**Background**

A firm that cleans solar parks and facades wants to wash them from the air. It flies its own machines, carries them in vans and repairs them itself. It needs an electric quadcopter that carries wash liquid, sprays it downward and folds for the road. The maker builds light machines in metal and plastic, 1,000 of this one a year. It has no composites shop and assembles by hand.

**Goals**

- Carry 16 kg of water or mild cleaner.
- Hover fully loaded for 10 minutes on one charge.
- Full thrust of at least 1.4 times the loaded weight.
- Spray at least 4 L/min in all, at 3 bar.
- Fold and unfold by one person without tools.
- Folded, stand on an 800 mm square of van floor, no more than 750 mm high. The blades may overhang the square.
- Change the battery by hand. Change a motor with its electronics on site, with hand tools and without opening the body.
- Fill from a bucket through a strained opening at least 85 mm wide.
- Detect obstacles 25 m away ahead, behind and below.

**Constraints**

- Ready to fly, with battery but without water: 23.5 kg at most, as two people lift it.
- Battery of 51.8 V nominal, to suit the operator's chargers.
- IP54 to IEC 60529, in spray, dust and sun, up to 40 °C.
- People walk round the parked machine, so the spray outlets must take a 20 N knock from any side.
- It stands on uneven ground with a full tank.

# The design

## What the load asks of the rotors

The machine at its mass limit with 16 kg of water weighs 39.5 kg, or 387 N: 97 N a rotor. I take 162 N as a rotor's full thrust and design the arms for it. For the water's pull in a climb I allow 250 N, about 1.6 times its weight.

Hover power sets the rotor. Four 838 mm discs have 2.2 m². The ideal power is 387^1.5 / √(2 × 1.2 × 2.2) = 3.3 kW. At 58 % overall efficiency the battery gives 5.7 kW. A 14-cell pack of 51.8 V and 20 Ah holds 1,036 Wh, which lasts 10.9 minutes.

## Choices that shape the machine

| Question | Chosen | Alternative, and why it loses |
|---|---|---|
| Rotor size | 838 mm | 600 mm needs 5.7 × 838/600 = 8.0 kW and lasts 7.8 min |
| Way of folding | Sideways, all four the same way round | Downward, the motor's rim ends at 453 − 415 − 57 = −19 mm, under the floor |
| Place of the fold | 385 mm from the centre | At 200 mm the outer arm is 600 mm long and reaches some 530 mm from the middle; the limit is 400 |
| Lock of the fold | Threaded collar | A cross pin with 0.1 mm of play in a 40 mm tube lets the rotor move 1 mm |
| Place of the battery | On the tank | Behind the tank, 250 mm back, it moves the empty machine's centre of mass 6.5 × 250/23.5 = 69 mm |
| Arm tubes and frame plates | Carbon, bought ready cut and drilled, as there is no composites shop | Aluminium is cheaper, but adds 0.83 kg to a machine that is over its limit |

The rotors stand 800 mm from the centre, so neighbouring discs are 293 mm apart. Folded, each arm lies about 300 mm from the middle. The canopy's nose and tail sweep upward to let the arms pass under them.

## Arm and fold

The arm is a 40 × 1.5 mm roll-wrapped carbon tube. At the root clamp's outer edge full thrust gives 162 N × 618 mm = 100 N m, or 59 MPa.

At the fold the moment is 162 × 0.415 = 67 N m. The hinge pin stands upright, so thrust does not turn it. An M48 × 1.5 collar draws the outer half against the inner one. Eight turns free it; it then slides outward and stays on the arm.

Hose and leads run inside. The hose passes 24 mm from the pin, so folding takes 24 × 2.36 rad = 57 mm of it. Coils in the tubes on both sides of the fold supply that.

## Motor, hub and blades

| Per rotor | Needed | Available |
|---|---|---|
| Torque in loaded hover, 3,000 rpm | 3.9 N m | 4.2 rated |
| Torque at 162 N, 3.9 × 162/97 | 6.5 N m | 6.3 peak, enough for 157 N |
| Battery current, all rotors at peak | about 225 A | 240 A; below 225 × 51.8/240 = 48.6 V, thrust must be capped |

The motor drives the hub directly. Thrust passes from the bell to the shaft's head, a circlip, the lower 6001 bearing, a spacer, the upper bearing's outer ring and a second circlip in the base. The 162 N is small beside a 6001's static rating of about 2.4 kN.

Each blade pulls with an estimated 3.2 kN at 4,000 rpm. Its 8 mm shoulder screw is held in the hub below and a plate above: 3,200/(2 × 50) = 32 MPa in double shear. A 20 mm aluminium bush spreads the pull into the plastic root. That sees about 53 MPa at its bore, and its creep and fatigue, damp and warm, have still to be worked out. A disc spring gives enough drag to keep folded blades where they are put.

## Water below, electronics above

The tank hangs on the four legs, so on the ground its weight goes into them without crossing the frame. The battery slides in from behind on two rails between tank and frame, and a sprung pin holds it.

Board, flight controller, radio, receiver and power module share a gasketed tub in the frame, with a membrane vent. No hose enters it. Both delivery tees sit at 215 mm height, well below the tub's floor at 428 mm. From there one unbroken hose runs through each arm to its nozzle.

The nozzles hang under the motors, where the downwash carries the spray. Two diaphragm pumps feed two nozzles each. A size 03 tip passes 1.2 L/min at 3 bar, so four give 4.8.

## Pieces, materials and processes

| Pieces | Material | Process, and what it asks of the shape |
|---|---|---|
| Frame plates | Carbon laminate | Bought ready milled and drilled: flat outlines |
| Arm tubes | Carbon, roll-wrapped | Bought ready cut and drilled: plain round holes |
| Hub plate | 7075-T6 | Laser cut: flat outline |
| Nose bracket, seal cradles, hangers, battery tray, shelf, strap | 5052-H32 | Laser cut, some bent: inside radius equal to thickness |
| Legs, skids, drop rods | 6061-T6 | Sawn tube, holes drilled in a jig |
| Root clamps, battery rails | 6061-T6 | Extruded, sawn: one constant section |
| Hinge halves, collar | 6061-T6 | Turned; the hinge halves also milled |
| Hub | 7075-T6 | Milled |
| Motor mount, cap, base, bell, leg sockets, rings | A380 | Die cast: draft, thin even walls, stock only on machined faces |
| Blades, nozzle brackets, leg tees | PA6-GF30 | Injection moulded; 6,000 blades of each hand a year carry two moulds |
| Canopy, top panel, tub, lid | ASA | Injection moulded, 2 to 2.5 mm walls |
| Tank | HDPE | Rotomoulded: 3 mm wall, round edges, blind pockets for inserts |

Bought parts: battery and plug, stators and magnets, speed controllers, avionics, three radars, pumps, flow meter, nozzles, bearings, springs and fasteners.

## Building and mending it

1. Build each motor and screw it to its mount with the controller.
2. Join the fold, tubes and root clamp; draw in hose and leads; clamp on the motor unit and nozzle.
3. Set the four arms on the lower plate and close the upper plate over them.
4. Lower in the tub, then the board and the avionics shelf.
5. Fit the legs, raise the equipped tank between them, and add the skids.
6. Fit canopy and antenna, test with the blades off, then fit rotors and battery.

For a motor change, eight screws free the mount from the tube. One plug parts the controller from the arm's leads.

## Check against the brief

- **16 kg of liquid:** the tank is marked to 16 litres. That the arms carry it at full thrust isn't shown: the laminate's strength, the tube's 25 mm lead hole and the fold's lip and thread have to be worked out. The hold of the hangers' inserts in the tank's wall is to be tested, with the battery's weight too.
- **23.5 kg dry:** missed. With aluminium arm tubes and frame plates, 754 cm³ in all, the machine would weigh 25.96 kg. In carbon they save 754 × (2.7 − 1.6) = 829 g, so I estimate 25.1 kg, still 7 % over. The battery has to shed the rest. At 4.8 kg it would bring the machine to 23.4 kg, but its cells must then hold 1,036/4.8 = 216 Wh/kg, against 159 now, and still give 225 A. Such a pack costs more and has still to be found.
- **10 minutes loaded:** only just reached by calculation at 20 °C, with no reserve, and missed at 40 °C. At 25.1 kg dry, power rises to about 6.06 kW, which empties the battery in 10.3 minutes; ten minutes take 1,010 Wh and leave 26 Wh, too little to land on. In air of 40 °C they take 1,010 × √(1.2/1.13) = 1,041 Wh. A washing flight lightens by up to 4.8 kg a minute, so it fares better. Even at 23.5 kg, ten minutes take 950 of the 1,036 Wh and leave 8 % to land on (5 % at 40 °C), so the lighter battery must hold no less. The 58 % efficiency behind this is a guess, so a loaded hover at that mass has to be timed.
- **Thrust of 1.4 times the weight:** met by calculation, with the 157 N that the motors' peak torque gives: 4 × 157/(41.1 × 9.81) = 1.56. To be tested on a thrust stand.
- **4 L/min at 3 bar:** 4.8 by the tips' rating; hose losses to be tested.
- **Folding without tools:** met, with four hand-turned collars.
- **Folded size:** met, about 720 mm square without the blades (limit 800) and 650 mm high (limit 750). Trailing outward, the blades span about 1.4 m. They need care in the van, or come off with three screws a rotor.
- **Battery and motor changes:** met, with a latch and a plug by hand, and with eight screws and a plug outside the body.
- **Filling opening:** met, 97 mm inside the basket's mouth against 85.
- **25 m detection:** the radars are rated for 30 m; to be tested in spray.
- **51.8 V:** met, 14 cells of 3.7 V.
- **IP54 and 40 °C:** to be tested. The motors are open to cooling air, and at 41.1 kg hover takes 4.06 of their rated 4.2 N m. Over 10 W heats the sealed tub, whose temperature has to be worked out. Against sun, the tank, filler neck and cap, lamp lenses and blades need UV-stabilised grades.
- **20 N knock:** met in the rod, 20 N × 244 mm on a 15 × 1.5 mm tube = 25 MPa, or some 75 at a screw hole, against a yield of 240. The nylon bracket and the bought nozzle are to be tested.
- **Uneven ground:** skids 512 mm apart; tipping with a full tank is to be tested.

Other weak spots:

- A collar tightened by hand to 5 N m preloads the fold with about 0.5 kN. That is too little to keep its faces shut at 67 N m, so lip and thread carry the bend, and wear there needs a test. If the collar works loose in flight, the arm can fold and the machine falls, so a sprung catch, released by hand, must keep it from turning. That need is missed. Still to be worked out are the catch's place, as the collar slides 48 mm along the outer arm and the folding arms pass close by, and a spring that shaking cannot lift.
- Wet carbon corrodes bare aluminium. The tubes and plates come with their cut edges and holes sealed with resin, and a clamp or hinge half whose coating is worn through must be changed. The four posts under the canopy stand on the upper plate in bare aluminium and have still to be anodised.
- The die-cast clamps close across a gap, and their screws take only 0.6 N m. The grip which that gives on the tubes has to be worked out.
- The battery plug is the only hard isolator, and one reaches between the rotors to draw it. A second cut-off for the drives must be added.

The model that follows still has the 6.5 kg battery, a collar without a catch, bare canopy posts and no second cut-off. It cannot be released until all four are changed and the open points above are settled.

design.py (build123d, millimetres) builds the pieces and their assembly, and ends with product, the parts list, where each made piece names the folder of its shop programs. Its other words: bodies: what moves as one, the first standing still; joins: how the copies of a body hold; joints: a tree, each at 0 in the pose drawn; stops: copies that meet at the end of a range; cables: drawn only; order: each copy with the way it comes from, and how far; show: about six seconds of the product at work; yearly: how many are made in a year; spec: the ratings, loads, sizes and flows of such a product; drives: what moves each axis; tools: tool points with their payload; balances: it walks, flies, swims or balances. Part 1 of 4:

FILE: design.py
"""Folding spray quadcopter. The nose points to -y, the filler to +x."""

import functools
import math

from build123d import *


UP = (Align.CENTER, Align.CENTER, Align.MIN)
DOWN = (Align.CENTER, Align.CENTER, Align.MAX)
DRAFT = 1  # moulded and die-cast walls
CLEAR = {3: 3.4, 4: 4.5, 5: 5.5, 6: 6.6}  # clearance holes by screw size
RUBBER_GRIP = 0.8  # soft rings are stretched over their tubes
PITCH = {3: 0.5, 4: 0.7, 5: 0.8, 6: 1, 10: 1}

# Layout
ARM_Z = 453  # height of the arms' axes
ARM_ANGLES = {"rear left": 45, "rear right": 135, "front right": 225, "front left": 315}
ROTOR_HANDS = {"rear left": 1, "rear right": -1, "front right": 1, "front left": -1}  # 1: anticlockwise from above
ROTOR_LAG = 1.5
MOTOR_R = 800  # centre to each rotor
HINGE_R = 385  # centre to each fold
FOLD = 135
TUBE_D, TUBE_WALL = 40, 1.5

# Canopy: each facet is a point on it and its outward normal, on the +x side
SHELL = 2.5
RIM_Z = 421
CHEEK = ((62, -299, RIM_Z), (1, -0.41, 0.055))
FLANK = ((37, 361, RIM_Z), (1, 0.46, 0.055))
SHOULDER = ((82, 38, 649), (0.876, -0.067, 0.478))
NOSE = ((0, -299, 513), (0, -1, 0.16))
TAIL = ((0, 359, 575), (0, 1, 0.03))
ROOF_LINE = [(-320, 566), (-175, 617), (40, 649), (167, 555), (380, 615)]  # y, z: front slope, roof, rear slope, deck
RIM_LINE = [(-320, 526), (-147, RIM_Z), (140, RIM_Z), (380, 586)]
VALLEY_R, WAIST_R, CREASE_R, CORNER_R = 45, 45, 14, 6
SCOOP = [(96, -146), (93, 32), (126, 112)]  # x, y of the hollow in each shoulder: front tip, apex, rear tip
SCOOP_DEPTH, SCOOP_FACET = 4.5, 15
BOSS_END = 227  # arm bosses; their ends stand upright
BOSS_ROWS = [(0, 33, 20), (0.3, 37, 20), (0.6, 41.5, 24), (0.82, 46.5, 40), (0.95, 52, 60), (1.03, 60, 78)]  # share of the way to the wall, radius, slope
SEAL_D, SEAL_L = 45, 10  # rubber ring between arm and boss
SEAL_WALL = (SEAL_D - TUBE_D + RUBBER_GRIP) / 2
SEAL_SLOT = 44.4
WINDOW_W, WINDOW_TOP, WINDOW_R = 99, 560, 14  # for the nose bezel
PANEL_EDGE = 3  # canopy left beside the top panel
PANEL_GAP = 0.3
PANEL_SIDE = [(-288, 0.5), (-232, 1), (-175, 0), (40, 0), (128, 0), (150, 1), (177, 0), (370, 0)]  # y, and more inset where a crease is rounded
RAMP = ((65, 49, 642.5), (47, 297, 591.5))  # x, y, z of the ramp's upper corners
RAMP_LEAN = 20
GROOVES, GROOVE_PITCH, GROOVE_W, GROOVE_DEPTH = 5, 16.5, 3, 0.8
BAR_Y, BAR_L, BAR_W, BAR_H = -79, 168, 9, 8  # status light bar
BAR_LEAD_Y = -20
HATCHES = [(44, -268, -190), (64, -118, 0), (22, 308, 344)]  # half width, y from, y to; each takes two hooks
VENT = (38, 75, 270)  # opening under the ramp
LIP = 9  # turned-down edge of the hatches
HOOK_W, HOOK_T, HOOK_BARB, HOOK_PLAY = 12, 1.3, 0.9, 0.22
FINGER_W, FINGER_Z = 24, 583  # notch in the tail, behind the top panel's flap
POSTS = [(x, y) for x in (-50, 50) for y in (-138, 112)]
POST_TOP, CUP_D = 580, 17
SPRUE_Y = 20  # the sprue is drilled out under the top panel

# Tank
TANK_WALL = 3
TANK_HALF, WAIST_HALF, WAIST_Y = 151, 122, 123
TANK_TOP, EAR_TOP, EAR_CHAMFER = 300, 312, 10
TANK_KNEE = 205  # widest from front to back: the mould parts here
TANK_SUMP = 108
TANK_SIDE = [(-146, TANK_SUMP), (-205, TANK_KNEE), (-186, EAR_TOP), (184, EAR_TOP), (203, TANK_KNEE), (191, 144), (0, TANK_SUMP)]  # y, z
BROW = [(-215, 280), (-162, TANK_TOP)]  # chamfer between the front ears
BAY_HALF, BAY_Y, BAY_Z = 106, -136, 286  # battery bay
WELL_HALF, WELL_Y, WELL_Z = 90, 8, 160  # pump well underneath
TANK_R, TANK_HOLLOW_R = 6, 5  # outside edges and inside corners
FILLER_X, FILLER_Z, FILLER_LEAN, FILLER_R = 238, 281, 15, 65  # middle of the sloping face under the neck
FILLER_SHELF, FILLER_FOOT = 296, (150, TANK_KNEE + 20)
FILLER_HOLE = 109
FULL_Z, LITRE_PITCH, TICK_Y, TICK_W, TICK_DEPTH = 278, 8.3, 133, 1.5, 0.6  # level scale on the rear left ear
TICKS = [(FULL_Z - (16 - litres) * LITRE_PITCH, 10 if litres % 5 else 20) for litres in range(7, 17)]  # height and length

# Blade: radius, then y and z of the leading edge, y and z of the trailing edge, thickness and camber
PIVOT_R, ROOT_D, ROOT_T = 46, 30, 14  # the eye is a plain ring on a wide bush: 3.2 kN at 4,000 rpm gives 53 MPa at its bore, and 30 MPa in hover
WEDGE_L, WEDGE_TIP, WEDGE_DRAFT = 27, 3.5, 7  # the eye runs out into the blade as a wedge
BLADE_BUSH_D = 20  # knurled and moulded in
WEDGE_RIB, WEDGE_WEB = 2.5, 4  # the wedge is cored behind the eye to two ribs and a web
BLADE_ROWS = [(52, 13, 0, -13, 0, 5, 0), (66, 15.5, 3.5, -19.5, -2.5, 5.8, 0.2), (79, 19, 7, -27.5, -5.5, 5.8, 0.6), (97, 23, 10, -38, -8.8, 5.7, 1), (120, 26, 11, -42.5, -10, 5.5, 1.3),
              (150, 27.5, 10.5, -41, -8.6, 5.3, 1.3), (185, 28, 9.3, -37.5, -7, 5, 1.2), (222, 27, 7.7, -34.3, -5.6, 4.6, 1.1), (260, 25, 6, -31, -4.5, 4.2, 1), (300, 22.5, 4.2, -27, -3.9, 3.8, 0.9),
              (340, 20, 2.5, -23, -3.5, 3.4, 0.7), (380, 17, 1.1, -18.3, -3.1, 2.9, 0.5), (419, 12, 0, -11, -2.4, 2.2, 0.3)]
BLADE_EDGE = 0.9  # trailing edge's land

# Nose
BEZEL_W, BEZEL_H, BEZEL_DEPTH, BEZEL_WALL, BEZEL_RIM = 97.6, 46.5, 11, 2, 5
LAMP_X, LAMP_D, LENS_D, EYE_Y = 34, 22, 17, 26  # two searchlights and the camera, up from the bezel's foot
BEZEL_SCREWS = [(-15, 15), (15, 15)]
NOSE_SHEET, NOSE_W, NOSE_RISE, CAMERA_HOLE = 2, 42, 40, 20  # bracket behind the bezel
NOSE_POSTS = [(x, y) for x in (-14, 14) for y in (-110, -140)]
NOSE_STANDOFF = 30
COMPASS, COMPASS_Y = (38, 26, 10), -225  # on the nose bracket, far from the battery's and the arms' leads
AERIAL_YS, AERIAL_L, AERIAL_STUD = (-175, 136), 80, 11  # on the nose bracket and on the upper plate's rear edge, under the plastic canopy

# Arm fold; x runs outward from the pin
PIN_Y, PIN_D, PIN_L, KNUCKLE_R = 16, 5, 26, 6
TONGUE_T, TONGUE_PLAY, KNUCKLE_RELIEF = 13.8, 0.2, 7
KNUCKLE_FILLETS, RELIEF_Y = (3.5, 1.5), 5  # toward the face and toward the mitre
SLOT_D, SLOT_Y = 40, 10  # the arc that ends the fork's slot
SLEEVE_D, SEAT_D, LAND_D = 44, 42.4, 46.3
WAY_D, WAY_Y, LINER_T = 24, -3, 1.5  # the loom's way lies off the axis, away from the pin, and is lined
LOOM = {"hose": (8, 180), "plus": (4.3, 250), "minus": (4.3, 110), "signal": (3.5, 0)}  # radius and angle at the fold: folded, the hose bends on R24, the power leads on R17.5
SOCKET_D, WEB = 40.1, 12  # the tube's bore in each half, and the metal between it and the pin
FORK_L, TONGUE_L, FLANGE_L = 75, 91, 20
THREAD_D, THREAD_PITCH, THREAD_X = 48, 1.5, (-26, -14)  # M48 x 1.5
SLIT_W, SLIT_L = 1.5, 24  # underneath
COLLAR_D, COLLAR_HALF, COLLAR_END_D, COLLAR_PLAY = 55, 26, 51.5, 0.1
FLUTES, FLUTE_W, FLUTE_DEPTH = 16, 3.6, 1.4
COLLAR_TRAVEL = 48
CORD_D, CORD_X, CORD_GROOVE = 1.5, 23, (46.5, 1.85)  # an O-ring in the collar's lip brakes it against shaking loose
RING_D, RING_W, RING_SCREW_Y, RING_EAR, RING_GAP = 46.4, 16, -27, 7, 2
RING_X = (RING_W / 2 - FORK_L, TONGUE_L - RING_W / 2)
LOCK_PIN_D, LOCK_PIN_L, RING_PIN_L = 3, 6, 5  # none stands into a tube's bore
COIL_R, COIL_TWIST, INNER_COIL, OUTER_COIL = 13.5, 450, (150, HINGE_R - 50), (HINGE_R + 50, 605)  # slack of the leads and the hose in the tubes

# Motor mount; x runs outward from the rotor's axis, z up from the arm's axis
SADDLE_D, SADDLE_X, SPLIT = 46, (-58, 52), 0.5
LUG_Y, LUG_D, LUG_H, LUG_XS = 25.5, 9.5, 7, (-25, 0, 25)
DECK_Z, MOTOR_PCD, PILOT_D = 24, 46, 24  # four M4 and a pilot ring
PEG_X, PEG_D = 40, 5  # clocks the mount on its tube
SIDE_HOLE_X, SIDE_HOLE_Z, SIDE_HOLE_D = 42, 4, 3  # in each flank of the saddle
HOUSING_X, HOUSING_W, HOUSING_Z = (-180, -58), 46, (19, 45)  # speed controller's housing
HOOD_X, HOOD_Z, FIN_Z, FINS, FIN_PITCH = -130, 55, 51, 7, 5
CAST_WALL = 2.5
BAND_X, BAND_W = -165, 10
LEAD_X, LEAD_HOLE = -140, 25  # leads rise from the tube into the controller
GROMMET = (19, 31, 2)  # bore, flange and its thickness
SUPPLY_PLUG = (10, 16, 8)  # under the controller: length, width and depth in its socket; it passes the grommet
PHASE_YS, PHASE_Z, PHASE_HOLE = (-10, 0, 10), 30.5, 7
BULLET_D, BULLET_L, SLEEVED_D, SLEEVED_L = 4, 8, 6.5, 16  # the phase plugs pass their holes before the grommets go in
ESC_X, ESC_L, ESC_W, ESC_H = -122, 76, 36, 19  # it leaves a bay for the phase plugs
DROP_X, HOSE_HOLE = -10, 14
HOSE_BUSH_D, HOSE_BUSH_WALL, HOSE_BUSH_L = HOSE_HOLE + 0.4, 3, 16
PAD_L, PAD_W, PAD_Z, PAD_SCREW = 66, 20, -33, 23
BRACKET_L, BRACKET_W, BRACKET_T, BRACKET_SOCKET = 60, 30, 4, (22, 21)
ROD_D, ROD_WALL, ROD_END_Z = 15, 1.5, -214
ROD_L = PAD_Z - BRACKET_T - ROD_END_Z
ROD_SCREW_ZS, ROD_SCREW_R, ROD_SCREW_TURN = (4.5, ROD_L - 14), 11.1, 135  # a screw's tip enters each end of the rod, and holds and clocks the nozzle
NOZZLE_LEAN = 15
LENS_CUP_D, LENS_CUP_L, LENS_SPIGOT = 42, 14, 6

# Motor; z up from the underside of its base
BASE_D, BASE_H, TOWER_D, TOWER_H = 114, 11, 36, 33
BEARING = (12, 28, 8)  # 6001
BEARING_ZS = (6, 21)
STATOR_D, STATOR_Z, STATOR_H, SLOTS, POLES = 96, 15, 18, 36, 42
BELL_D, YOKE_BORE, YOKE_Z, BELL_Z = 110, 104, 12, 36
VANES, VANE_H, BOSS_D, HUB_Z = 12, 3.5, 40, 46
SHAFT_HEAD_D, SHAFT_HEAD_H, SHAFT_END = 16, 3, 2.5
SHAFT_D, BELL_BORE, BEARING_SEAT = BEARING[0] - 0.01, BEARING[0] - 0.03, BEARING[1] - 0.01  # g5, sliding in the bearings; reamed under size; M7
WAVE_D, WAVE_H = 17, 0.8  # a wave washer under the bell preloads both bearings
GROOVE_CLIP, GROOVE_BORE_CLIP = (11.5, 1.1), (29.4, 1.3)  # DIN 471 and DIN 472: diameter and width
STOCK = 0.6  # on the faces of die castings that are turned
HUB_PCD, HUB_T, HUB_ARM_W, PAD_D, PAD_H = 30, 8, 16, 26, 10
HUB_SLOT = (17, 29, 4)  # from, to, width
PLATE_T, PLATE_ARM_W = 3, 12
PIVOT_D, PIVOT_L, WASHER_T, WASHER_D = 8, 25, 1, 24  # ISO 7379: the shoulder passes hub, bush and plate
NUT_WASHER = (12, 6.4, 1.6)  # ISO 7089 M6, on the shoulder's end
DISC, DISC_GAP = (16, 8.2, 0.4, 0.9), 0.55  # DIN 2093 C 16, under the screw's head: its 150 N give a blade 250 N mm of drag

# Centre frame
FRAME_T, FRAME_GAP = 2, 50
FLOOR_Z = ARM_Z - FRAME_GAP / 2  # top of the lower plate
ROOF_Z = ARM_Z + FRAME_GAP / 2 + FRAME_T  # top of the upper plate
ROOT_R, ROOT_L, ROOT_W, ROOT_BOLT = 160, 44, 59, (14, 24.5)
ROOT_VOID = [(10.5, 22.4), (20.5, 11.5), (20.5, 22.4)]  # clear of the bolts
ROOT_NOTCH = 8  # in the upper plate, round the screw that shuts each clamp
CRADLE_T, CRADLE_W, CRADLE_FOOT = 1.5, 54, (62, 14)  # closes each arm's slot in the canopy from below
CRADLE_X = BOSS_END - SHELL - 0.7
FRAME_SIDE = [(132, 90), (147, 54)]
POST_D = 8
BOARD_SIZE, BOARD_T, BOARD_CORNER = 104, 2, 4
BOARD_HOLE, BOARD_HOLES, BOARD_STANDOFF = 3.2, (46, 21), 10
FLOOR_WINDOW = (72, 130)  # lightens the lower plate, under the tub
FEED_R, FEED_PITCH = 50, 7.2  # an XT60 socket faces each arm
WIRE_HOLE = 5.5  # for the battery's 16 mm2 leads
BATTERY_PADS, PUMP_SOCKETS, MODULE_SOCKET = [(-16, 42), (16, 42)], [(-44, -8), (-44, 8)], (44, 0)
MODULES = {"Power module": (0, -54, 56, 36, 16), "Radio link": (52, 0, 44, 64, 15), "RTK receiver": (-52, 0, 44, 64, 15)}  # x, y, length, width, height; the first hangs under the shelf
MODULE_SCREW, CASE_R = 14, 4
CONTROLLER, CONTROLLER_PAD = (54, 72, 16), 3
RISERS = {"pumps": (-138, (-4, 4), 445, 5), "hoses": (-129.5, (-35, -22, 22, 35), ARM_Z, 8), "sensors": (-144, (-9, -3, 3, 9), 468, 3)}  # x and y up the tank's right side, z into the frame, diameter
GRIP_X, GRIP_W, GRIP_T = -130, 88, 6  # the rubber comb that holds them between the plates
CLIP_Y, CLIP_SCREW, CLIP_LOOP, CLIP_T, CLIP_W = 136, 12.5, 6.3, 1.6, 12  # a P-clip under the upper plate holds each battery lead

# Sealed bay for the board and the avionics: a tub stands on the lower plate and rises through the upper one
TUB_HALF, TUB_CORNER, TUB_R, TUB_H, TUB_WALL, TUB_GAP = 80, 96, 8, 82, 2, 4  # to its sides and to the faces toward the arms
TUB_FLANGE, LID_LIP, LID_PLAY = 15, 5, 0.5
LID_SCREWS = [point for a in (-91, 91) for b in (-30, 30) for point in ((a, b), (b, a))]
BOSS_H, PILOT_HOLE = 9, 2.3  # for their tapping screws
FOAM_W, FOAM_T, FOAM_GAP = 7, 2, 1.4  # the lid's gasket; the bosses stop its squeeze at 30 %
SHELF, SHELF_T, SHELF_STANDOFF, SHELF_HOLES = (150, 92), 1.5, 50, (68, 40)
POWER_HOLE, SIGNAL_HOLE, ENTRY_LIP, WAY_R = 20, 16, 2, 3.4  # split cable entries: a plug passes the bare hole
NOSE_ENTRY, TAIL_ENTRY = (36, 493), (43, 458)  # x and z
GLAND_Z, GLAND_HOLE, GLAND_L = 467, 16.5, 23  # M16 x 1.5, for the battery's leads
BREATHER_Y, BREATHER_HOLE, BREATHER_L = 20, 12.2, 10  # M12 x 1.5 membrane vent in the left wall, sheltered between the plates

# Satellite antenna
ANTENNA_R, ANTENNA_Z, ANTENNA = 277, 35, (68, 20, 48, 6)  # side and height of the case and of its dome; the canopy lifts past it
ANTENNA_SEAM, ANTENNA_SCREW = 57, 30.5  # the joint round its dome, and its corner screws

# Landing gear
LEG_D, LEG_WALL, SKID_WALL = 20, 2, 1.5
SKID_X, SKID_Z, SKID_HALF, SKID_TEE_Y = 256, 15, 253, 133
LEG_TOP = Vector(123, 64, FLOOR_Z - FRAME_T)
LEG_FOOT = Vector(SKID_X, SKID_TEE_Y, SKID_Z)
LEG_WAY = (LEG_TOP - LEG_FOOT).normalized()
LEG_SPAN = (LEG_TOP - LEG_FOOT).length
LEG_ENDS = (14, 10)  # short of the skid's axis and of the lower plate
FITTING_D, FITTING_BORE, TEE_L, TEE_H, TEE_BOLT = 27, 20.1, 38, 58, 46
TEE_LUG, TEE_LUG_H = 16.5, 4.5
SOCKET_L, SOCKET_BOLT, FLANGE_T, SOCKET_EAR = 42, 30, 4, 6.5
SOCKET_SLIT = (2, 28)  # width and depth: the cross bolt draws the socket shut on its leg
SLEEVE_L, CUSHION_D = 103, 30

# What the tank carries
INSERT_D, INSERT_DEPTH, INSERT_RISE, INSERT_THREAD = 10, 12, 1, 12  # knurled M5 inserts, pressed hot into the pockets; what is fixed bears on their heads
POCKET_D, POCKET_DEPTH = INSERT_D - 0.4, INSERT_DEPTH + 1  # blind and moulded: the wall closes round each unbroken
HANGER_Z, HANGER_T, HANGER_H, HANGER_FOOT, HANGER_SCREW = 215, 2.5, 62, 26, (21, 17)
HANGER_PITCH = 32  # two bolts make each hanger rigid with its leg; the sockets and the tank share the legs' splay
BUSH_D, BUSH_BORE, BUSH_WASHER = 6, 4.3, (9, 0.8)  # spacers through the leg, on which those bolts tighten
NECK_D, NECK_BORE, NECK_H, NECK_PITCH = 112, 103, 54, 3
NECK_THREAD, NECK_RELIEF = 15, 5
LEDGE_Z, LEDGE_W = NECK_H - 4, 2  # the basket hangs on it, below the gasket's seat
VENT_D, VENT_R, VALVE_D, VALVE_STEM = 1.5, 3.6, 12, 2.5  # the cap's four air holes, and the valve under them
CAP_D, CAP_H, CAP_TOP, CAP_DISH = 120, 24, 3, (-0.7, 1.8)  # the dish: its lower and upper face, from the ceiling
GASKET_D, GASKET_W, GASKET_T, GASKET_SQUEEZE, BASKET_T = 109, 4, 2, 0.35, 0.8
OUTLET_Y, OUTLET_HOLE = -88, 25
TRAY_T, TRAY_HALF, TRAY_Y = 2.5, 99, (-128, 136)
TRAY_Z = BAY_Z + INSERT_RISE
RAIL_Y, RAIL_SCREWS = (-122, 88), [(94, -100), (94, 66)]
RAIL = [(85.5, 0), (99, 0), (99, 3), (88, 3), (88, 9), (79.5, 9), (79.5, 6.5), (85.5, 6.5)]
LATCH_Y, LATCH_Z, LATCH_W = 108, 330, 24
LATCH_POCKET = 6.5  # in the battery, for the 5 mm pin
LATCH_RAMP = (4.5, 10, 8)  # depth, angle and width of the groove on which the pin rides up as the pack goes in
FOOT_LEAD, FOOT_KEY_Y = (30, 10, 4), 100  # the foot's nose tapers: length, sideways, downward; its heel is too wide to enter the rails first
HANDLE, HANDLE_LIP, HANDLE_Z = (110, 34, 32), (10, 20), 343  # a hand's pocket in the pack's rear face, and the lip that the fingers hook behind
BATTERY_HALF, BATTERY_Y, BATTERY_Z, BATTERY_CORNER = 95, (-130, 140), (302, 400), 11
PLUG_AT, PLUG_LEADS = (-BATTERY_HALF, 104, 352), (9, 18)  # in the pack's right side: plug and leads hang clear of its way out
RADAR_W, RADAR_L, RADAR_T, RADAR_LUG, RADAR_ZS = 70, 92, 20, 41, (252, 238)
PUMP_X, PUMP_Y, PUMP_FEET, PORT_X, PORT_Z = 43, 18, [(x, y) for x in (-31, 31) for y in (66, 110)], 24, -55
PORT_Y, SUCTION_Y = 62, 100  # the mouths of a pump's ports and the suction tee, from its head
PORT_DEPTH, TEE_BRANCH, NOZZLE_INLET = 12, 22, 16
PIPE_D, PIPE_WALL, PIPE_L = 12, 1.5, SUCTION_Y - TEE_BRANCH - PORT_Y + 2 * PORT_DEPTH  # from the tee to the left pump
METER_AT, METER_SCREW, STRAP_NUTS, STRAP_T = (160, -30), 12, (62, 98), 2
HEIGHT_RADAR_AT = (-62, -52)
METER_LEAD = (112, 24)  # where the flow meter's lead turns to cross under the pumps, behind the height radar and out of its beam
HOSE_TEE_Z, HOSE_TEE_EYE, HOSE_TEE_HALF = 215, 18, 24  # the two hose tees on the tank's right side, below all that is live


def tan(degrees):
    return math.tan(math.radians(degrees))


def polar(r, degrees):
    return r * math.cos(math.radians(degrees)), r * math.sin(math.radians(degrees))


def facet(point_and_normal, inset=0, side=1):
    (x, y, z), (i, j, k) = point_and_normal
    return Plane((side * x, y, z), z_dir=(side * i, j, k)).offset(-inset)


def x_on(plane, y, z):
    return plane.origin.X - ((y - plane.origin.Y) * plane.z_dir.Y + (z - plane.origin.Z) * plane.z_dir.Z) / plane.z_dir.X


def z_on(plane, x, y):
    return plane.origin.Z - ((x - plane.origin.X) * plane.z_dir.X + (y - plane.origin.Y) * plane.z_dir.Y) / plane.z_dir.Z


def height(line, y):
    """z of a polyline of (y, z) points."""
    (y0, z0), (y1, z1) = next((pair for pair in zip(line, line[1:]) if y <= pair[1][0]), line[-2:])
    return z0 + (z1 - z0) * (y - y0) / (y1 - y0)


def inset_by(points, inset):
    """An anticlockwise polygon with its sides moved inward."""
    moved = []
    for before, corner, after in zip(points[-1:] + points, points, points[1:] + points[:1]):
        a, b = (Vector(0, 0, 1).cross(Vector(*q) - Vector(*p)).normalized() for p, q in ((before, corner), (corner, after)))
        point = Vector(*corner) + (a + b) * (inset / (1 + a.dot(b)))
        moved.append((point.X, point.Y))
    return moved


def convex(planes, size=900):
    """All that lies behind the planes."""
    with BuildPart() as part:
        with Locations((0, 0, ARM_Z)):
            Box(size, size, size)
        for plane in planes:
            split(bisect_by=plane, keep=Keep.BOTTOM)
    return part.part


def hole(at, along, d, depth, tap=0, sink=0, ream=0):
    """A drilled hole; tap is the length of its thread, of diameter d, sink the diameter of its countersink, and ream what a reamer takes out of it."""
    return {"at": tuple(at), "along": tuple(along), "d": d, "depth": depth, "tap": tap, "sink": sink, "ream": ream}


def drilled(holes):
    """The room that holes take: the thread at its major diameter, then the drill with its point."""
    tools = []
    for h in holes:
        r = (h["d"] - (PITCH[h["d"]] if h["tap"] else 0)) / 2
        mouth = [(h["sink"] / 2 + 1, -1), (h["d"] / 2, (h["sink"] - h["d"]) / 2)] if h["sink"] else [(h["d"] / 2, -1)]
        thread = [(h["d"] / 2, h["tap"]), (r, h["tap"])] if h["tap"] else []
        with BuildPart() as tool:
            with BuildSketch(Plane.XZ):
                Polygon((0, -1), *mouth, *thread, (r, h["depth"]), (0, h["depth"] + r / tan(59)), align=None)
            revolve(axis=Axis.Z)
        tools.append(Plane(h["at"], z_dir=h["along"]).location * tool.part)
    return tools


def turned(profile, axis=Axis.Z):
    """A solid of revolution from (radius, place along the axis) points."""
    with BuildPart() as part:
        with BuildSketch(Plane.XZ):
            Polygon(*(profile if axis == Axis.Z else [(x, r) for r, x in profile]), align=None)
        revolve(axis=axis)
    return part.part


def tube(d, wall, length, holes=()):
    with BuildPart() as part:
        Cylinder(d / 2, length, align=UP)
        Cylinder(d / 2 - wall, length, align=UP, mode=Mode.SUBTRACT)
        if holes:
            add(drilled(holes), mode=Mode.SUBTRACT)
    return part.part


def inside_corners(part):
    """The sharp hollow edges of a part."""
    sides = {}
    for face in part.faces():
        for edge in face.edges():
            sides.setdefault(edge, []).append(face.normal_at(edge @ 0.5))
    sharp = [(edge, normals[0], normals[-1]) for edge, normals in sides.items() if normals[0].get_angle(normals[-1]) > 20]
    return [edge for edge, a, b in sharp if part.is_inside(edge @ 0.5 + (a - b).normalized() * 0.05)]


def across(at, along, d, width):
    """A hole right through something of that width."""
    return hole(Vector(at) - Vector(along) * width / 2, along, d, width + 1)


def pointing(at, way):
    """The place of a piece whose z runs along way."""
    return Plane(at, z_dir=way).location


def bent(points, t, width, plane):
    """Sheet of thickness t, inside radius t, that lies to the left of a polyline with one corner."""
    inner = inset_by([points[0], points[1], points[2]], t)[1]
    ends = [(Vector(*p) + Vector(0, 0, 1).cross(Vector(*b) - Vector(*a)).normalized() * t) for p, a, b in ((points[2], *points[1:]), (points[0], *points[:2]))]
    with BuildPart() as sheet:
        with BuildSketch(plane) as side:
            Polygon(*points, (ends[0].X, ends[0].Y), inner, (ends[1].X, ends[1].Y), align=None)
            fillet(side.vertices().sort_by_distance((*points[1], 0))[0], 2 * t)
            fillet(side.vertices().sort_by_distance((*inner, 0))[0], t)
        extrude(amount=width / 2, both=True)
    return sheet.part


# ---------------------------------------------------------------- canopy

@functools.cache
def under_roof(drop=0):
    """All below the canopy's top faces, lowered by drop."""
    with BuildPart() as part:
        with BuildSketch(Plane.YZ) as side:
            Polygon(*inset_by([(ROOF_LINE[0][0], 300), (ROOF_LINE[-1][0], 300), *ROOF_LINE[::-1]], drop), align=None)
            fillet(side.vertices().sort_by_distance((*ROOF_LINE[3], 0))[0], VALLEY_R + drop)
        extrude(amount=300, both=True)
    return part.part


@functools.cache
def under_rim():
    with BuildPart() as part:
        with BuildSketch(Plane.YZ) as side:
            (y0, z0), (y1, z1) = RIM_LINE[0], RIM_LINE[-1]
            Polygon((y0 - 80, 300), (y1 + 80, 300), (y1 + 80, z1), *RIM_LINE[::-1], (y0 - 80, z0), align=None)
            fillet(side.vertices().filter_by(lambda v: abs(v.Y - RIM_Z) < 1), 40)
        extrude(amount=300, both=True)
    return part.part


def scoop(inset, side):
    """The shallow hollow in a shoulder: a floor and two steep facets."""
    shoulder = facet(SHOULDER)
    front, apex, rear = (Vector(x, y, z_on(shoulder, x, y)) for x, y in SCOOP)
    deep = apex + ((front + rear) / 2 - apex).normalized() * SCOOP_FACET - shoulder.z_dir * SCOOP_DEPTH
    faces = []
    for a, b in ((front, rear), (front, apex), (apex, rear)):
        normal = (a - deep).cross(b - deep).normalized()
        faces.append(facet((deep, normal * (-1 if normal.dot(shoulder.z_dir) > 0 else 1)), -inset, side))
    return convex(faces + [facet(SHOULDER, -2, side)])


def arm_boss(angle, wall, inset):
    """An arch round an arm: square to the arm at its end, it flares and turns until it blends into the canopy's wall."""
    wall, along, centre = facet(wall), Vector(*polar(1, angle)), Vector(0, 0, ARM_Z)
    length = BOSS_END - (wall.origin - centre).dot(wall.z_dir) / along.dot(wall.z_dir)
    end = (along + Vector(0, 0, tan(2 * DRAFT))).normalized()
    with BuildPart() as boss:
        for k, (share, size, slope) in enumerate(BOSS_ROWS):
            normal = (end * (1 - share) + wall.z_dir * share).normalized()
            back, shrink = polar(inset, 90 - slope) if k else (inset, inset * tan(45 - slope / 2))
            with BuildSketch(Plane(centre + along * (BOSS_END - share * length - back), x_dir=Vector(0, 0, 1).cross(normal), z_dir=normal)):
                with BuildLine():
                    (x, y), spread = polar(size - shrink, 3 * DRAFT), 70 * tan(3 * DRAFT)
                    ThreePointArc((x, y), (0, size - shrink), (-x, y))
                    Polyline((-x, y), (-x - spread, y - 70), (x + spread, y - 70), (x, y))
                make_face()
        loft()
    return boss.part


@functools.cache
def canopy_body(inset=0):
    """The canopy as one solid; with an inset, the room under it."""
    walls = [facet(f, inset, side) for f in (CHEEK, FLANK) for side in (1, -1)] + [facet(NOSE, inset), facet(TAIL, inset)]
    with BuildPart() as body:
        add(convex(walls + [roof_plane(0).offset(5), Plane((0, 0, 330), z_dir=(0, 0, -1))]))
        upright = body.edges().filter_by(lambda e: abs((e % 0.5).Z) > 0.9)
        fillet(upright.filter_by(lambda e: abs(e.center().Y) < 100), WAIST_R - inset)
        fillet(body.edges().filter_by(lambda e: abs((e % 0.5).Z) > 0.9 and e.center().Y < -250), CORNER_R - inset)
        for side in (1, -1):
            shoulder = facet(SHOULDER, inset, side)
            split(bisect_by=shoulder, keep=Keep.BOTTOM)
            fillet(body.edges().filter_by(lambda e: abs(shoulder.to_local_coords(e @ 0.5).Z) < 1e-3 and roof_plane(0).to_local_coords(e @ 0.5).Z < 4), CREASE_R - inset)
        for boss in (arm_boss(45, FLANK, inset), arm_boss(315, CHEEK, inset)):
            add([boss, boss.mirror(Plane.YZ)])
        add(under_roof(2 * inset), mode=Mode.INTERSECT)
        for side in (1, -1):
            add(scoop(inset, side), mode=Mode.SUBTRACT)
    return body.part


def panel_outline(inset):
    """The top panel seen from above, as a prism."""
    def edge(y):
        return min(x_on(facet(f), y, height(ROOF_LINE, y)) for f in (CHEEK, SHOULDER, FLANK)) - inset
    side = [(edge(y) - more, y) for y, more in PANEL_SIDE]
    side[0] = (side[0][0], side[0][1] + inset)
    with BuildPart() as prism:
        with BuildSketch(Plane.XY.offset(520)):
            with BuildLine():
                ThreePointArc(*side[:3])
                Polyline(*side[2:], (0, side[-1][1]))
                Line((0, side[0][1]), side[0])
                mirror(about=Plane.YZ)
            make_face()
        extrude(amount=150, dir=(0, 0, 1))
    return prism.part


def ramp_body(inset):
    (x0, y0, z0), (x1, y1, z1) = RAMP
    along = Vector(x1 - x0, y1 - y0, z1 - z0)
    top = ((0, y0, z0), (0, z0 - z1, y1 - y0))
    flank = ((x0, y0, z0), along.cross(Vector(-tan(RAMP_LEAN), 0, 1)))
    ends = [Plane((0, y0 - 6, 0), z_dir=(0, -1, 0)), Plane((0, y1 + 6, 0), z_dir=(0, 1, 0)), Plane((0, 0, 530), z_dir=(0, 0, -1))]
    return convex([facet(top, inset), facet(flank, inset), facet(flank, inset, -1), *ends])


def opening(half, y0, y1, grow=0):
    """A hatch, which narrows upward; with grow, the outside of its lip, which widens."""
    roof, depth = roof_plane((y0 + y1) / 2), SHELL + LIP
    with BuildPart() as hatch:
        for down in (depth + 3, -2):
            more = grow + (down - depth) * tan(DRAFT) * (-1 if grow else 1)
            with BuildSketch(Plane(roof.origin - Vector(0, 0, down), x_dir=roof.x_dir, z_dir=roof.z_dir)):
                RectangleRounded(2 * (half + more), (y1 - y0 + 2 * more) / roof.y_dir.Y, 8 + more)
        loft()
    return hatch.part


@functools.cache
def canopy_outside():
    """The canopy's solid, less the seat of the top panel and the screw cups."""
    with BuildPart() as body:
        add(canopy_body())
        add(panel_outline(PANEL_EDGE) - under_roof(SHELL), mode=Mode.SUBTRACT)
        with BuildSketch(Plane.XY.offset(POST_TOP + SHELL)):
            with Locations(*POSTS):
                Circle(CUP_D / 2 - SHELL)
        extrude(amount=50, taper=-DRAFT, mode=Mode.SUBTRACT)
    return body.part


@functools.cache
def canopy_openings():
    """Arm slots, the nose window, the finger notch, hatches and screw holes."""
    with BuildPart() as cuts:
        for angle in ARM_ANGLES.values():
            with BuildSketch(Plane((*polar(BOSS_END - 12, angle), ARM_Z), x_dir=(*polar(1, angle + 90), 0), z_dir=(*polar(1, angle), 0))):
                Circle(SEAL_SLOT / 2)
                Trapezoid(SEAL_SLOT + 2 * 60 * tan(DRAFT), 60, 90 - DRAFT, align=(Align.CENTER, Align.MAX))
            extrude(amount=20)
        with BuildSketch(Plane.XZ.offset(280)) as window:
            with Locations((0, WINDOW_TOP)):
                Trapezoid(WINDOW_W + 90 * tan(DRAFT), 90, 90 - 0.7 * DRAFT, align=(Align.CENTER, Align.MAX))
            fillet(window.vertices().group_by(Axis.Y)[-1], WINDOW_R)
        extrude(amount=30)
        with BuildSketch(Plane.XZ.offset(8 - TAIL[0][1])) as notch:
            with Locations((0, FINGER_Z)):
                Trapezoid(FINGER_W + 6, 30, 84, align=(Align.CENTER, Align.MAX))
            fillet(notch.vertices().group_by(Axis.Y)[-1], 6)
        extrude(amount=-16)
        add([opening(*hatch) for hatch in HATCHES])
        with BuildSketch(Plane.XY.offset(530)):
            with Locations((0, sum(VENT[1:]) / 2)):
                RectangleRounded(2 * VENT[0], VENT[2] - VENT[1], 10)
        extrude(amount=110, taper=DRAFT)
        with Locations(*[(x, y, POST_TOP) for x, y in POSTS]):
            Cylinder(CLEAR[4] / 2, 4 * SHELL)
    return cuts.part


@functools.cache
def canopy_room():
    with BuildPart() as room:
        add(canopy_body(SHELL))
        with BuildPart(mode=Mode.SUBTRACT):
            for hatch in HATCHES:
                add(opening(*hatch, 1.8) - under_roof(SHELL + LIP))
        with BuildSketch(Plane.XY.offset(POST_TOP)):
            with Locations(*POSTS):
                Circle(CUP_D / 2)
        extrude(amount=50, taper=-DRAFT, mode=Mode.SUBTRACT)
    return room.part


CANOPY_SPRUE = hole((0, SPRUE_Y, ROOF_LINE[2][1]), (0, 0, -1), 8, 12)


def canopy_moulding():
    with BuildPart() as canopy:
        add(canopy_outside())
        add(canopy_room(), mode=Mode.SUBTRACT)
        add(under_rim(), mode=Mode.SUBTRACT)
        add(canopy_openings(), mode=Mode.SUBTRACT)
    return canopy.part


def make_canopy():
    with BuildPart() as canopy:
        add(canopy_moulding())
        add(drilled([CANOPY_SPRUE]), mode=Mode.SUBTRACT)
    return canopy.part


def roof_plane(y):
    """The top face at y: x across, y up the slope."""
    return Plane((0, y, height(ROOF_LINE, y)), x_dir=(1, 0, 0), z_dir=(0, height(ROOF_LINE, y) - height(ROOF_LINE, y + 1), 1))


def hook(half, y, side):
    """A snap hook under the top panel. It catches under a hatch's lip on a 45 degree ramp, and lets go when the panel is pulled."""
    slope = roof_plane(y).y_dir.Z / roof_plane(y).y_dir.Y
    top, catch = height(ROOF_LINE, y) - 1, height(ROOF_LINE, y) - (SHELL + LIP) * math.hypot(1, slope)
    x, ramp = half - HOOK_PLAY, catch + HOOK_PLAY
    outline = [(x - HOOK_T, top), (x - HOOK_T + 0.25, catch - 4.5), (x - 0.15, catch - 4.5), (x + HOOK_BARB, catch - 1.4), (x + HOOK_BARB, ramp - HOOK_BARB), (x, ramp), (x, top)]
    with BuildPart() as part:
        with BuildSketch(Plane.XZ.offset(-y)):
            Polygon(*[(side * u, v) for u, v in outline][::side], align=None)
        extrude(amount=HOOK_W * math.hypot(1, slope), dir=roof_plane(y).y_dir, both=True)
        for way in (1, -1):
            split(bisect_by=Plane((0, y + way * HOOK_W / 2, top), z_dir=(0, way, -tan(DRAFT))), keep=Keep.BOTTOM)
    return part.part


HOOKS = [(half, (y0 + y1) / 2, side) for half, y0, y1 in HATCHES for side in (1, -1)]
BAR = roof_plane(BAR_Y)
PANEL_SPRUE = hole((0, BAR_LEAD_Y, ROOF_LINE[2][1] + 1), (0, 0, -1), 6.5, 16)  # drilled out, it takes the bar's lead


def under_panel():
    """The room under the top panel, short of the flap that covers the tail's end."""
    with BuildPart() as room:
        add([under_roof(SHELL), ramp_body(SHELL)])
        split(bisect_by=facet(TAIL, -0.2), keep=Keep.BOTTOM)
    return room.part


@functools.cache
def panel_skin():
    """The top panel without its hooks."""
    (_, y0, z0), (_, y1, z1) = RAMP
    with BuildPart() as panel:
        add(under_roof())
        add(ramp_body(0))
        add(panel_outline(PANEL_EDGE + PANEL_GAP), mode=Mode.INTERSECT)
        split(bisect_by=facet(TAIL, -SHELL), keep=Keep.BOTTOM)
        add(under_panel(), mode=Mode.SUBTRACT)
        split(bisect_by=Plane((0, *RIM_LINE[-1]), z_dir=(0, RIM_LINE[-2][1] - RIM_LINE[-1][1], RIM_LINE[-1][0] - RIM_LINE[-2][0])), keep=Keep.TOP)
        with BuildSketch(Plane((0, (y0 + y1) / 2 + 3, (z0 + z1) / 2 + 3 * (z1 - z0) / (y1 - y0)), x_dir=(1, 0, 0), z_dir=(0, z0 - z1, y1 - y0))):
            with GridLocations(GROOVE_PITCH, 0, GROOVES, 1):
                Rectangle(GROOVE_W, y1 - y0 - 16)
        extrude(amount=-GROOVE_DEPTH, taper=20, mode=Mode.SUBTRACT)
        with BuildSketch(BAR):  # the collar round the light bar
            SlotOverall(BAR_L + 13, BAR_W + 10, rotation=90)
        extrude(amount=BAR_H - 3, taper=25)
        with BuildSketch(BAR):
            SlotOverall(BAR_L + 0.4, BAR_W + 0.4, rotation=90)
        extrude(amount=BAR_H, taper=-12, mode=Mode.SUBTRACT)
    return panel.part


def panel_moulding():
    with BuildPart() as panel:
        add(panel_skin())
        add([hook(*place) for place in HOOKS])
    return panel.part


def make_top_panel():
    with BuildPart() as panel:
        add(panel_moulding())
        add(drilled([PANEL_SPRUE]), mode=Mode.SUBTRACT)
    return panel.part


def make_light_bar():
    with BuildPart() as bar:
        with BuildSketch():
            SlotOverall(BAR_L, BAR_W, rotation=90)
        extrude(amount=BAR_H)
        fillet(bar.edges().group_by(Axis.Z)[-1], 1.5)
    return bar.part


def make_arm_seal():
    return tube(SEAL_D, SEAL_WALL, SEAL_L)


# ---------------------------------------------------------------- nose

BEZEL = Plane(NOSE[0], x_dir=(1, 0, 0), z_dir=NOSE[1])
EYES = [(-LAMP_X, LAMP_D), (0, LENS_D), (LAMP_X, LAMP_D)]


def bezel_face():
    with BuildSketch() as face:
        Rectangle(BEZEL_W, BEZEL_H, align=(Align.CENTER, Align.MIN))
        fillet(face.vertices().group_by(Axis.Y)[-1], WINDOW_R - 0.5)
        fillet(face.vertices().group_by(Axis.Y)[0], 3)
    return face.sketch


def make_bezel():
    with BuildPart() as bezel:
        extrude(bezel_face(), amount=-BEZEL_RIM, taper=-DRAFT)
        with BuildSketch(Plane.XY.offset(-BEZEL_WALL)):
            add(bezel_face())
            offset(amount=-1.6)
        extrude(amount=-BEZEL_RIM, taper=-DRAFT, mode=Mode.SUBTRACT)
        fillet(inside_corners(bezel.part), 0.6)
        for x, d in EYES:  # a collar holds each lamp and the camera
            with Locations((x, EYE_Y, -BEZEL_WALL)):
                Cone(d / 2 + 1.3, d / 2 + 1.4, BEZEL_RIM - BEZEL_WALL, align=DOWN)
            with Locations((x, EYE_Y)):
                Cone(d / 2 + 0.1, d / 2 + 0.04, BEZEL_RIM, align=DOWN, mode=Mode.SUBTRACT)
        with Locations(*[(x, y, -BEZEL_WALL) for x, y in BEZEL_SCREWS]):
            Cone(2.9, 3.1, BEZEL_DEPTH - BEZEL_WALL, align=DOWN)
            Cone(1.25, 1.15, BEZEL_DEPTH - BEZEL_WALL, align=DOWN, mode=Mode.SUBTRACT)
    return bezel.part


def eye(d, body_d, depth, proud):
    """A round unit that comes through the bezel from behind."""
    return turned([(0, -BEZEL_RIM - depth), (body_d / 2, -BEZEL_RIM - depth), (body_d / 2, -BEZEL_RIM), (d / 2, -BEZEL_RIM), (d / 2, proud - 1), (d / 2 - 1.5, proud), (0, proud)])


def make_searchlight():
    return eye(LAMP_D, 24, 14, 1)


def make_camera():
    with BuildPart() as camera:
        add(eye(LENS_D, 19, 20, 5))
        with Locations((0, 0, 5)):
            Cone(3, 5, 1.5, align=DOWN, mode=Mode.SUBTRACT)
    return camera.part


NOSE_Z = ROOF_Z + NOSE_STANDOFF  # underside of the bracket
NOSE_BEND = 90 + math.degrees(math.atan(NOSE[1][2]))
NOSE_FACE = BEZEL.offset(-BEZEL_DEPTH)
NOSE_CORNER = NOSE_FACE.origin.Y + (NOSE_Z - NOSE_FACE.origin.Z) * NOSE[1][2]
NOSE_BACK = NOSE_POSTS[0][1] + 8
COMPASS_SCREWS = [(x, COMPASS_Y) for x in (-MODULE_SCREW, MODULE_SCREW)]


def make_nose_bracket():
    top = NOSE_FACE.from_local_coords((0, NOSE_RISE))
    with BuildPart() as bracket:
        add(bent([(top.Y, top.Z), (NOSE_CORNER, NOSE_Z), (NOSE_BACK, NOSE_Z)], NOSE_SHEET, NOSE_W, Plane.YZ))
        with BuildSketch(NOSE_FACE):
            with Locations((0, EYE_Y)):
                Circle(CAMERA_HOLE / 2)
            with Locations(*BEZEL_SCREWS):
                Circle(CLEAR[3] / 2)
        extrude(amount=-NOSE_SHEET, mode=Mode.SUBTRACT)
        with Locations(*[(x, y, NOSE_Z) for x, y in NOSE_POSTS + COMPASS_SCREWS]):
            Cylinder(CLEAR[3] / 2, NOSE_SHEET, align=UP, mode=Mode.SUBTRACT)
        with Locations((0, AERIAL_YS[0], NOSE_Z)):
            Cylinder(CLEAR[6] / 2, NOSE_SHEET, align=UP, mode=Mode.SUBTRACT)
    return bracket.part


def make_aerial():
    return turned([(0, -AERIAL_STUD), (3, -AERIAL_STUD), (3, 0), (6, 0), (6, 14), (4.5, 20), (3.5, AERIAL_L - 2), (2, AERIAL_L), (0, AERIAL_L)])


# ---------------------------------------------------------------- tank

FILLER = Pos(FILLER_X, 0, FILLER_Z) * Rot(0, FILLER_LEAN, 0)


def tank_core():
    """The tank's faces, set in by the radius of its edges."""
    inset = TANK_R
    with BuildPart() as tank:
        with BuildSketch(Plane.YZ):
            Polygon(*inset_by(TANK_SIDE[::-1], inset), align=None)
        extrude(amount=TANK_HALF - inset, both=True)
        with BuildSketch(Plane.YZ):  # the brow and the battery bay, between the ears
            Polygon(*inset_by([*BROW, (BAY_Y, TANK_TOP), (BAY_Y, BAY_Z), (215, BAY_Z), (215, 330), (-215, 330)], -inset), align=None)
        extrude(amount=BAY_HALF + inset, both=True, mode=Mode.SUBTRACT)
        chamfer(tank.edges().filter_by(Axis.Y).group_by(Axis.Z)[-1].filter_by(lambda e: abs(e.center().X) < WAIST_HALF), EAR_CHAMFER)
        with Locations((0, 0, TANK_TOP - inset)):
            Box(400, 2 * (WAIST_Y + inset), 50, align=UP, mode=Mode.SUBTRACT)
        with Locations((WAIST_HALF - inset + 50, 0, TANK_KNEE), (inset - WAIST_HALF - 50, 0, TANK_KNEE)):  # room for the legs
            Box(100, 2 * (WAIST_Y + inset), 300, mode=Mode.SUBTRACT)
        with Locations((0, WELL_Y - inset, WELL_Z + inset)):
            Box(2 * (WELL_HALF + inset), 300, 80, align=(Align.CENTER, Align.MIN, Align.MAX), mode=Mode.SUBTRACT)
        with BuildPart():  # the filler's bulge
            with BuildSketch(Plane.XY.offset(TANK_SUMP)):
                SlotCenterPoint((FILLER_X - 100, 0), (FILLER_X, 0), 2 * (FILLER_R - inset))
            extrude(amount=FILLER_SHELF - inset - TANK_SUMP)
            split(bisect_by=Plane.YZ.offset(WAIST_HALF - inset - 1), keep=Keep.TOP)
            split(bisect_by=Plane(FILLER).offset(-inset), keep=Keep.BOTTOM)
            split(bisect_by=facet(((WAIST_HALF, 0, FILLER_FOOT[0]), (FILLER_FOOT[1] - FILLER_FOOT[0], 0, WAIST_HALF - FILLER_X - FILLER_R)), inset), keep=Keep.BOTTOM)
    return tank.part


@functools.cache
def tank_body():
    """The tank as one solid with round edges."""
    with BuildPart() as tank:
        add(tank_core())
        offset(amount=TANK_R + TANK_HOLLOW_R, kind=Kind.ARC)
        offset(amount=-TANK_HOLLOW_R, kind=Kind.ARC)
    return tank.part


def on_end_face(low, high, z):
    """A radar's place on an end of the tank: z points away from the tank, y up."""
    (y0, z0), (y1, z1) = low, high
    way = math.copysign(1, y0)
    return Plane((0, y0 + (y1 - y0) * (z - z0) / (z1 - z0), z), x_dir=(-way, 0, 0), z_dir=(0, way * (z1 - z0), way * (y0 - y1))).location


def corners(place):
    """A point or direction of the rear left leg, for all four legs."""
    return [Vector(sx * place.X, sy * place.Y, place.Z) for sx, sy in CORNERS]


def hanger_place(sx, sy):
    """A tank hanger: z leaves the tank's wall, x runs from the leg's side across the leg."""
    bolt = LEG_FOOT + LEG_WAY * ((HANGER_Z - SKID_Z) / LEG_WAY.Z)
    origin = bolt - HANGER_WAY * (LEG_D / 2 + HANGER_T)
    return Plane((sx * (WAIST_HALF + INSERT_RISE), sy * origin.Y, origin.Z), x_dir=(0, sy * HANGER_WAY.Y, HANGER_WAY.Z), z_dir=(sx, 0, 0)).location


CORNERS = [(1, 1), (-1, -1), (-1, 1), (1, -1)]  # the first two take one hand of leg, the others its mirror image
HANGER_WAY = LEG_WAY.cross(Vector(1, 0, 0)).normalized()
HANGER_REACH = LEG_FOOT.X + LEG_WAY.X * (HANGER_Z - SKID_Z) / LEG_WAY.Z - WAIST_HALF - INSERT_RISE

HANGER_HOLES = [(side * HANGER_PITCH / 2 * math.hypot(LEG_WAY.Y, LEG_WAY.Z), HANGER_REACH + way * HANGER_PITCH / 2 * LEG_WAY.X) for side in (1, -1) for way in (1, -1)]  # a pair for each hand of leg
HANGERS = [hanger_place(*corner) for corner in CORNERS]
UNDER = Rot(0, 180, 0)
RADARS = [on_end_face(TANK_SIDE[1], TANK_SIDE[2], RADAR_ZS[0]), on_end_face(TANK_SIDE[4], TANK_SIDE[3], RADAR_ZS[1]), Pos(*HEIGHT_RADAR_AT, TANK_SUMP) * UNDER]
PUMPS = [Pos(side * PUMP_X, PUMP_Y, WELL_Z - INSERT_RISE) for side in (1, -1)]
HOSE_TEES = [Plane((-WAIST_HALF, y - HOSE_TEE_EYE, HOSE_TEE_Z), x_dir=(0, -1, 0), z_dir=(-1, 0, 0)).location for y in (sum(RISERS["hoses"][1][2:]) / 2, sum(RISERS["hoses"][1][:2]) / 2)]
# Inserts, by what they hold: z points out of the tank
INSERTS = {
    "hanger": [place * Pos(HANGER_SCREW[1], y, -INSERT_RISE) for place in HANGERS for y in (-HANGER_SCREW[0], HANGER_SCREW[0])],
    "pump": [place * Pos(x, y, INSERT_RISE) * UNDER for place in PUMPS for x, y in PUMP_FEET],
    "strap": [Pos(x, METER_AT[1], TANK_SUMP) * UNDER for x in STRAP_NUTS],
    "tee": HOSE_TEES,
    "rail": [Pos(side * x, y, BAY_Z) for side in (1, -1) for x, y in RAIL_SCREWS],
    "radar": [place * Pos(x, 0, 0) for place in RADARS for x in (-RADAR_LUG, RADAR_LUG)],
}
TANK_INSERTS = [place for places in INSERTS.values() for place in places]
TANK_HOLES = [hole((0, OUTLET_Y, TANK_SUMP), (0, 0, 1), OUTLET_HOLE, TANK_WALL + 1)]


def insert_rooms(grow=0):
    """The inserts' pockets; with grow, the wall that closes round them."""
    with BuildPart() as room:
        Cylinder(POCKET_D / 2 + grow, POCKET_DEPTH + grow, align=DOWN)
        if grow:
            fillet(room.edges().group_by(Axis.Z)[0], grow)
    return [place * room.part for place in TANK_INSERTS]


def make_tank():
    with BuildPart() as tank:
        add(tank_body())
        with BuildPart(mode=Mode.SUBTRACT):
            add(tank_body())
            offset(amount=-TANK_WALL, kind=Kind.ARC)
            add(insert_rooms(TANK_WALL), mode=Mode.SUBTRACT)
        add(insert_rooms() + drilled(TANK_HOLES), mode=Mode.SUBTRACT)
        with Locations(FILLER):
            Cylinder(FILLER_HOLE / 2, 2 * TANK_WALL + 2, mode=Mode.SUBTRACT)
        with BuildSketch(Plane.YZ.offset(TANK_HALF)):
            for z, length in TICKS:
                with Locations((TICK_Y + length / 2, z)):
                    SlotCenterToCenter(length, TICK_W)
        extrude(amount=-TICK_DEPTH, mode=Mode.SUBTRACT)
    return tank.part


def neck_moulding():
    r, bore, spigot = NECK_D / 2, NECK_BORE / 2, FILLER_HOLE / 2 - 0.2
    return turned([(bore + 0.6, -TANK_WALL), (spigot - 0.3, -TANK_WALL), (spigot, 0), (r + 2.5, 0), (r + 2.5, 2.5), (r + 0.6, 2.5), (r + 0.1, NECK_H), (bore, NECK_H),
                   (bore - 0.1, LEDGE_Z), (bore - LEDGE_W, LEDGE_Z), (bore - LEDGE_W, LEDGE_Z - 1.5), (bore, LEDGE_Z - 3)])


def make_filler_neck():
    r, end = NECK_D / 2, NECK_H - NECK_THREAD
    with BuildPart() as neck:
        add(neck_moulding())
        add(turned([(r - 1, NECK_H), (r, NECK_H - 1), (r, end), (r - 2, end), (r - 2, end - NECK_RELIEF), (r + 2, end - NECK_RELIEF), (r + 2, NECK_H)]), mode=Mode.SUBTRACT)
    return neck.part


CAP_Z = NECK_H + GASKET_T - GASKET_SQUEEZE  # the cap's ceiling
CAP_RIM, CAP_RELIEF = CAP_TOP - CAP_H, (-6, -1)


def filler_cap_moulding():
    """Its bore is left at the thread's core."""
    r, bore, (low, high) = CAP_D / 2, NECK_D / 2 - 0.541 * NECK_PITCH, CAP_DISH
    with BuildPart() as cap:
        add(turned([(VALVE_STEM / 2, low), (48.5, low), (50, 0), (bore - 0.2, 0), (bore, CAP_RIM), (r, CAP_RIM), (r - 0.4, CAP_TOP - 1.5), (r - 1.7, CAP_TOP), (50, CAP_TOP), (48.5, high), (VALVE_STEM / 2, high)]))
        with PolarLocations(VENT_R, 4):
            Cylinder(VENT_D / 2, 2 * CAP_TOP, mode=Mode.SUBTRACT)
    return cap.part


def make_filler_cap():
    r = NECK_D / 2
    with BuildPart() as cap:
        add(filler_cap_moulding())
        add(turned([(51, CAP_RIM), (r + 0.5, CAP_RIM), (r, CAP_RIM + 0.5), (r, CAP_RELIEF[0]), (r + 0.2, CAP_RELIEF[0]), (r + 0.2, CAP_RELIEF[1]), (51, CAP_RELIEF[1])]), mode=Mode.SUBTRACT)
    return cap.part


def make_cap_gasket():
    return tube(GASKET_D, GASKET_W, GASKET_T)


def make_basket():
    r, rim = NECK_BORE / 2 - LEDGE_W - 0.5, NECK_BORE / 2 - 0.5
    return turned([(0, -45), (r - 8, -45), (r, 0), (rim, 0), (rim, BASKET_T), (r - 0.7, BASKET_T), (r - 8.7, -45 + BASKET_T), (0, -45 + BASKET_T)])


def make_vent_valve():
    """A rubber umbrella, pulled through the cap by its stem: it lets air in as the tank drains, and shuts against slosh."""
    stem, (low, high) = VALVE_STEM / 2, CAP_DISH
    return turned([(0, low - 1.4), (2, low - 1.3), (VALVE_D / 2, low - 0.3), (VALVE_D / 2, low), (stem, low), (stem, high), (stem + 0.55, high), (0.8, high + 1.2), (0, high + 1.2)])


def port(at, way, d, length):
    """A push-in socket, whose collet grips a hose of outside diameter d."""
    r, grip, floor = d / 2 + 1.8, d / 2 - 0.03, length - PORT_DEPTH
    return pointing(at, way) * turned([(d / 2 - 2, 0), (r, 0), (r, length - 2), (r - 0.6, length - 2), (r - 0.6, length), (grip, length), (grip, floor), (d / 2 - 2, floor)])


OUTLET_TIP, OUTLET_WAY = Vector(0, -24, -62), Vector(0, -1, -0.5).normalized()


def make_outlet():
    with BuildPart() as outlet:
        add(turned([(0, 22), (9, 22), (11, TANK_WALL), (OUTLET_HOLE / 2 - 0.1, TANK_WALL), (OUTLET_HOLE / 2 - 0.1, 0), (23, 0), (23, -22), (20, -25), (8, -27), (7, -50), (0, -50)]))
        with Locations((0, 0, -50)):
            Sphere(8.2)
        add(port(OUTLET_TIP - OUTLET_WAY * 25, OUTLET_WAY, 12, 25))
        with Locations((0, 0, -52)):
            Cylinder(4, 70, align=UP, mode=Mode.SUBTRACT)
        with Locations(pointing(OUTLET_TIP, -OUTLET_WAY)):
            Cylinder(3, 27, align=UP, mode=Mode.SUBTRACT)
        with Locations((0, 0, 6)):  # the strainer's windows
            Box(4, 30, 5, mode=Mode.SUBTRACT)
    return outlet.part


def make_hanger():
    with BuildPart() as hanger:
        add(bent([(0, HANGER_REACH + 12), (0, 0), (HANGER_FOOT, 0)], HANGER_T, HANGER_H, Plane.XZ))
        with BuildSketch(Plane.YZ.offset(-1)) as side:
            Polygon(*hanger_outline(), align=None)
            fillet(side.vertices().group_by(Axis.Y)[-1], 8)
            with Locations(*HANGER_HOLES):
                Circle(CLEAR[4] / 2, mode=Mode.SUBTRACT)
        extrude(amount=HANGER_FOOT + 2, mode=Mode.INTERSECT)
        with Locations(*[(HANGER_SCREW[1], y) for y in (-HANGER_SCREW[0], HANGER_SCREW[0])]):
            Cylinder(CLEAR[5] / 2, HANGER_T, align=UP, mode=Mode.SUBTRACT)
    return hanger.part


def hanger_outline():
    half = [(HANGER_H / 2, -1), (HANGER_H / 2, 16), (23, HANGER_REACH + 12)]
    return half + [(-y, z) for y, z in half[::-1]]


TRAY_SLOTS = [(x, y) for x in (-38, 38) for y in range(-96, 113, 26)]
TRAY_SLOT, TRAY_STOP = (56, 14), (60, 14)  # length and width of the slots; width and height of the front stop
TRAY_RELIEF = 3


def tray_outline():
    """The flat of the tray, up to where its two tabs begin to bend."""
    with BuildSketch() as flat:
        with Locations((0, sum(TRAY_Y) / 2)):
            RectangleRounded(2 * TRAY_HALF, TRAY_Y[1] - TRAY_Y[0], 5)
        with Locations(*[(side * (TRAY_STOP[0] + TRAY_RELIEF) / 2, TRAY_Y[0]) for side in (1, -1)]):
            SlotOverall(12, TRAY_RELIEF, rotation=90, mode=Mode.SUBTRACT)
        with Locations((0, TRAY_Y[0])):
            Rectangle(TRAY_STOP[0], 2 * TRAY_T, mode=Mode.SUBTRACT)
        with Locations(*TRAY_SLOTS):
            SlotOverall(*TRAY_SLOT, mode=Mode.SUBTRACT)
        with Locations(*[(side * x, y) for side in (1, -1) for x, y in RAIL_SCREWS]):
            Circle(CLEAR[5] / 2, mode=Mode.SUBTRACT)
    return flat.sketch


LATCH_X = TRAY_HALF + 2 * TRAY_T  # outer face of the latch's ear
LATCH_TOP = LATCH_Z - TRAY_Z + LATCH_W / 2
LATCH_HOLE = hole((LATCH_X, LATCH_Y, LATCH_Z - TRAY_Z), (-1, 0, 0), 10, TRAY_T + 4, TRAY_T + 2)  # M10 x 1, for the index plunger


def make_tray():
    with BuildPart() as tray:
        extrude(tray_outline(), amount=TRAY_T)
        add(bent([(TRAY_Y[0] - TRAY_T, TRAY_STOP[1]), (TRAY_Y[0] - TRAY_T, 0), (TRAY_Y[0] + 8, 0)], TRAY_T, TRAY_STOP[0], Plane.YZ))
        add(bent([(TRAY_HALF - 5, 0), (LATCH_X, 0), (LATCH_X, LATCH_TOP)], TRAY_T, LATCH_W, Plane.XZ.offset(-LATCH_Y)))
        add(drilled([LATCH_HOLE]), mode=Mode.SUBTRACT)
    return tray.part


RAIL_HALF = (RAIL_Y[1] - RAIL_Y[0]) / 2
RAIL_HOLES = [hole((x, y - sum(RAIL_Y) / 2, RAIL[2][1]), (0, 0, -1), CLEAR[5], 4) for x, y in RAIL_SCREWS]


def rail_section():
    with BuildSketch() as section:
        Polygon(*RAIL, align=None)
        fillet(section.vertices(), 0.5)
    return section.sketch


def make_rail():
    with BuildPart() as rail:
        with BuildSketch(Plane.XZ):
            add(rail_section())
        extrude(amount=RAIL_HALF, both=True)
        add(drilled(RAIL_HOLES), mode=Mode.SUBTRACT)
    return rail.part
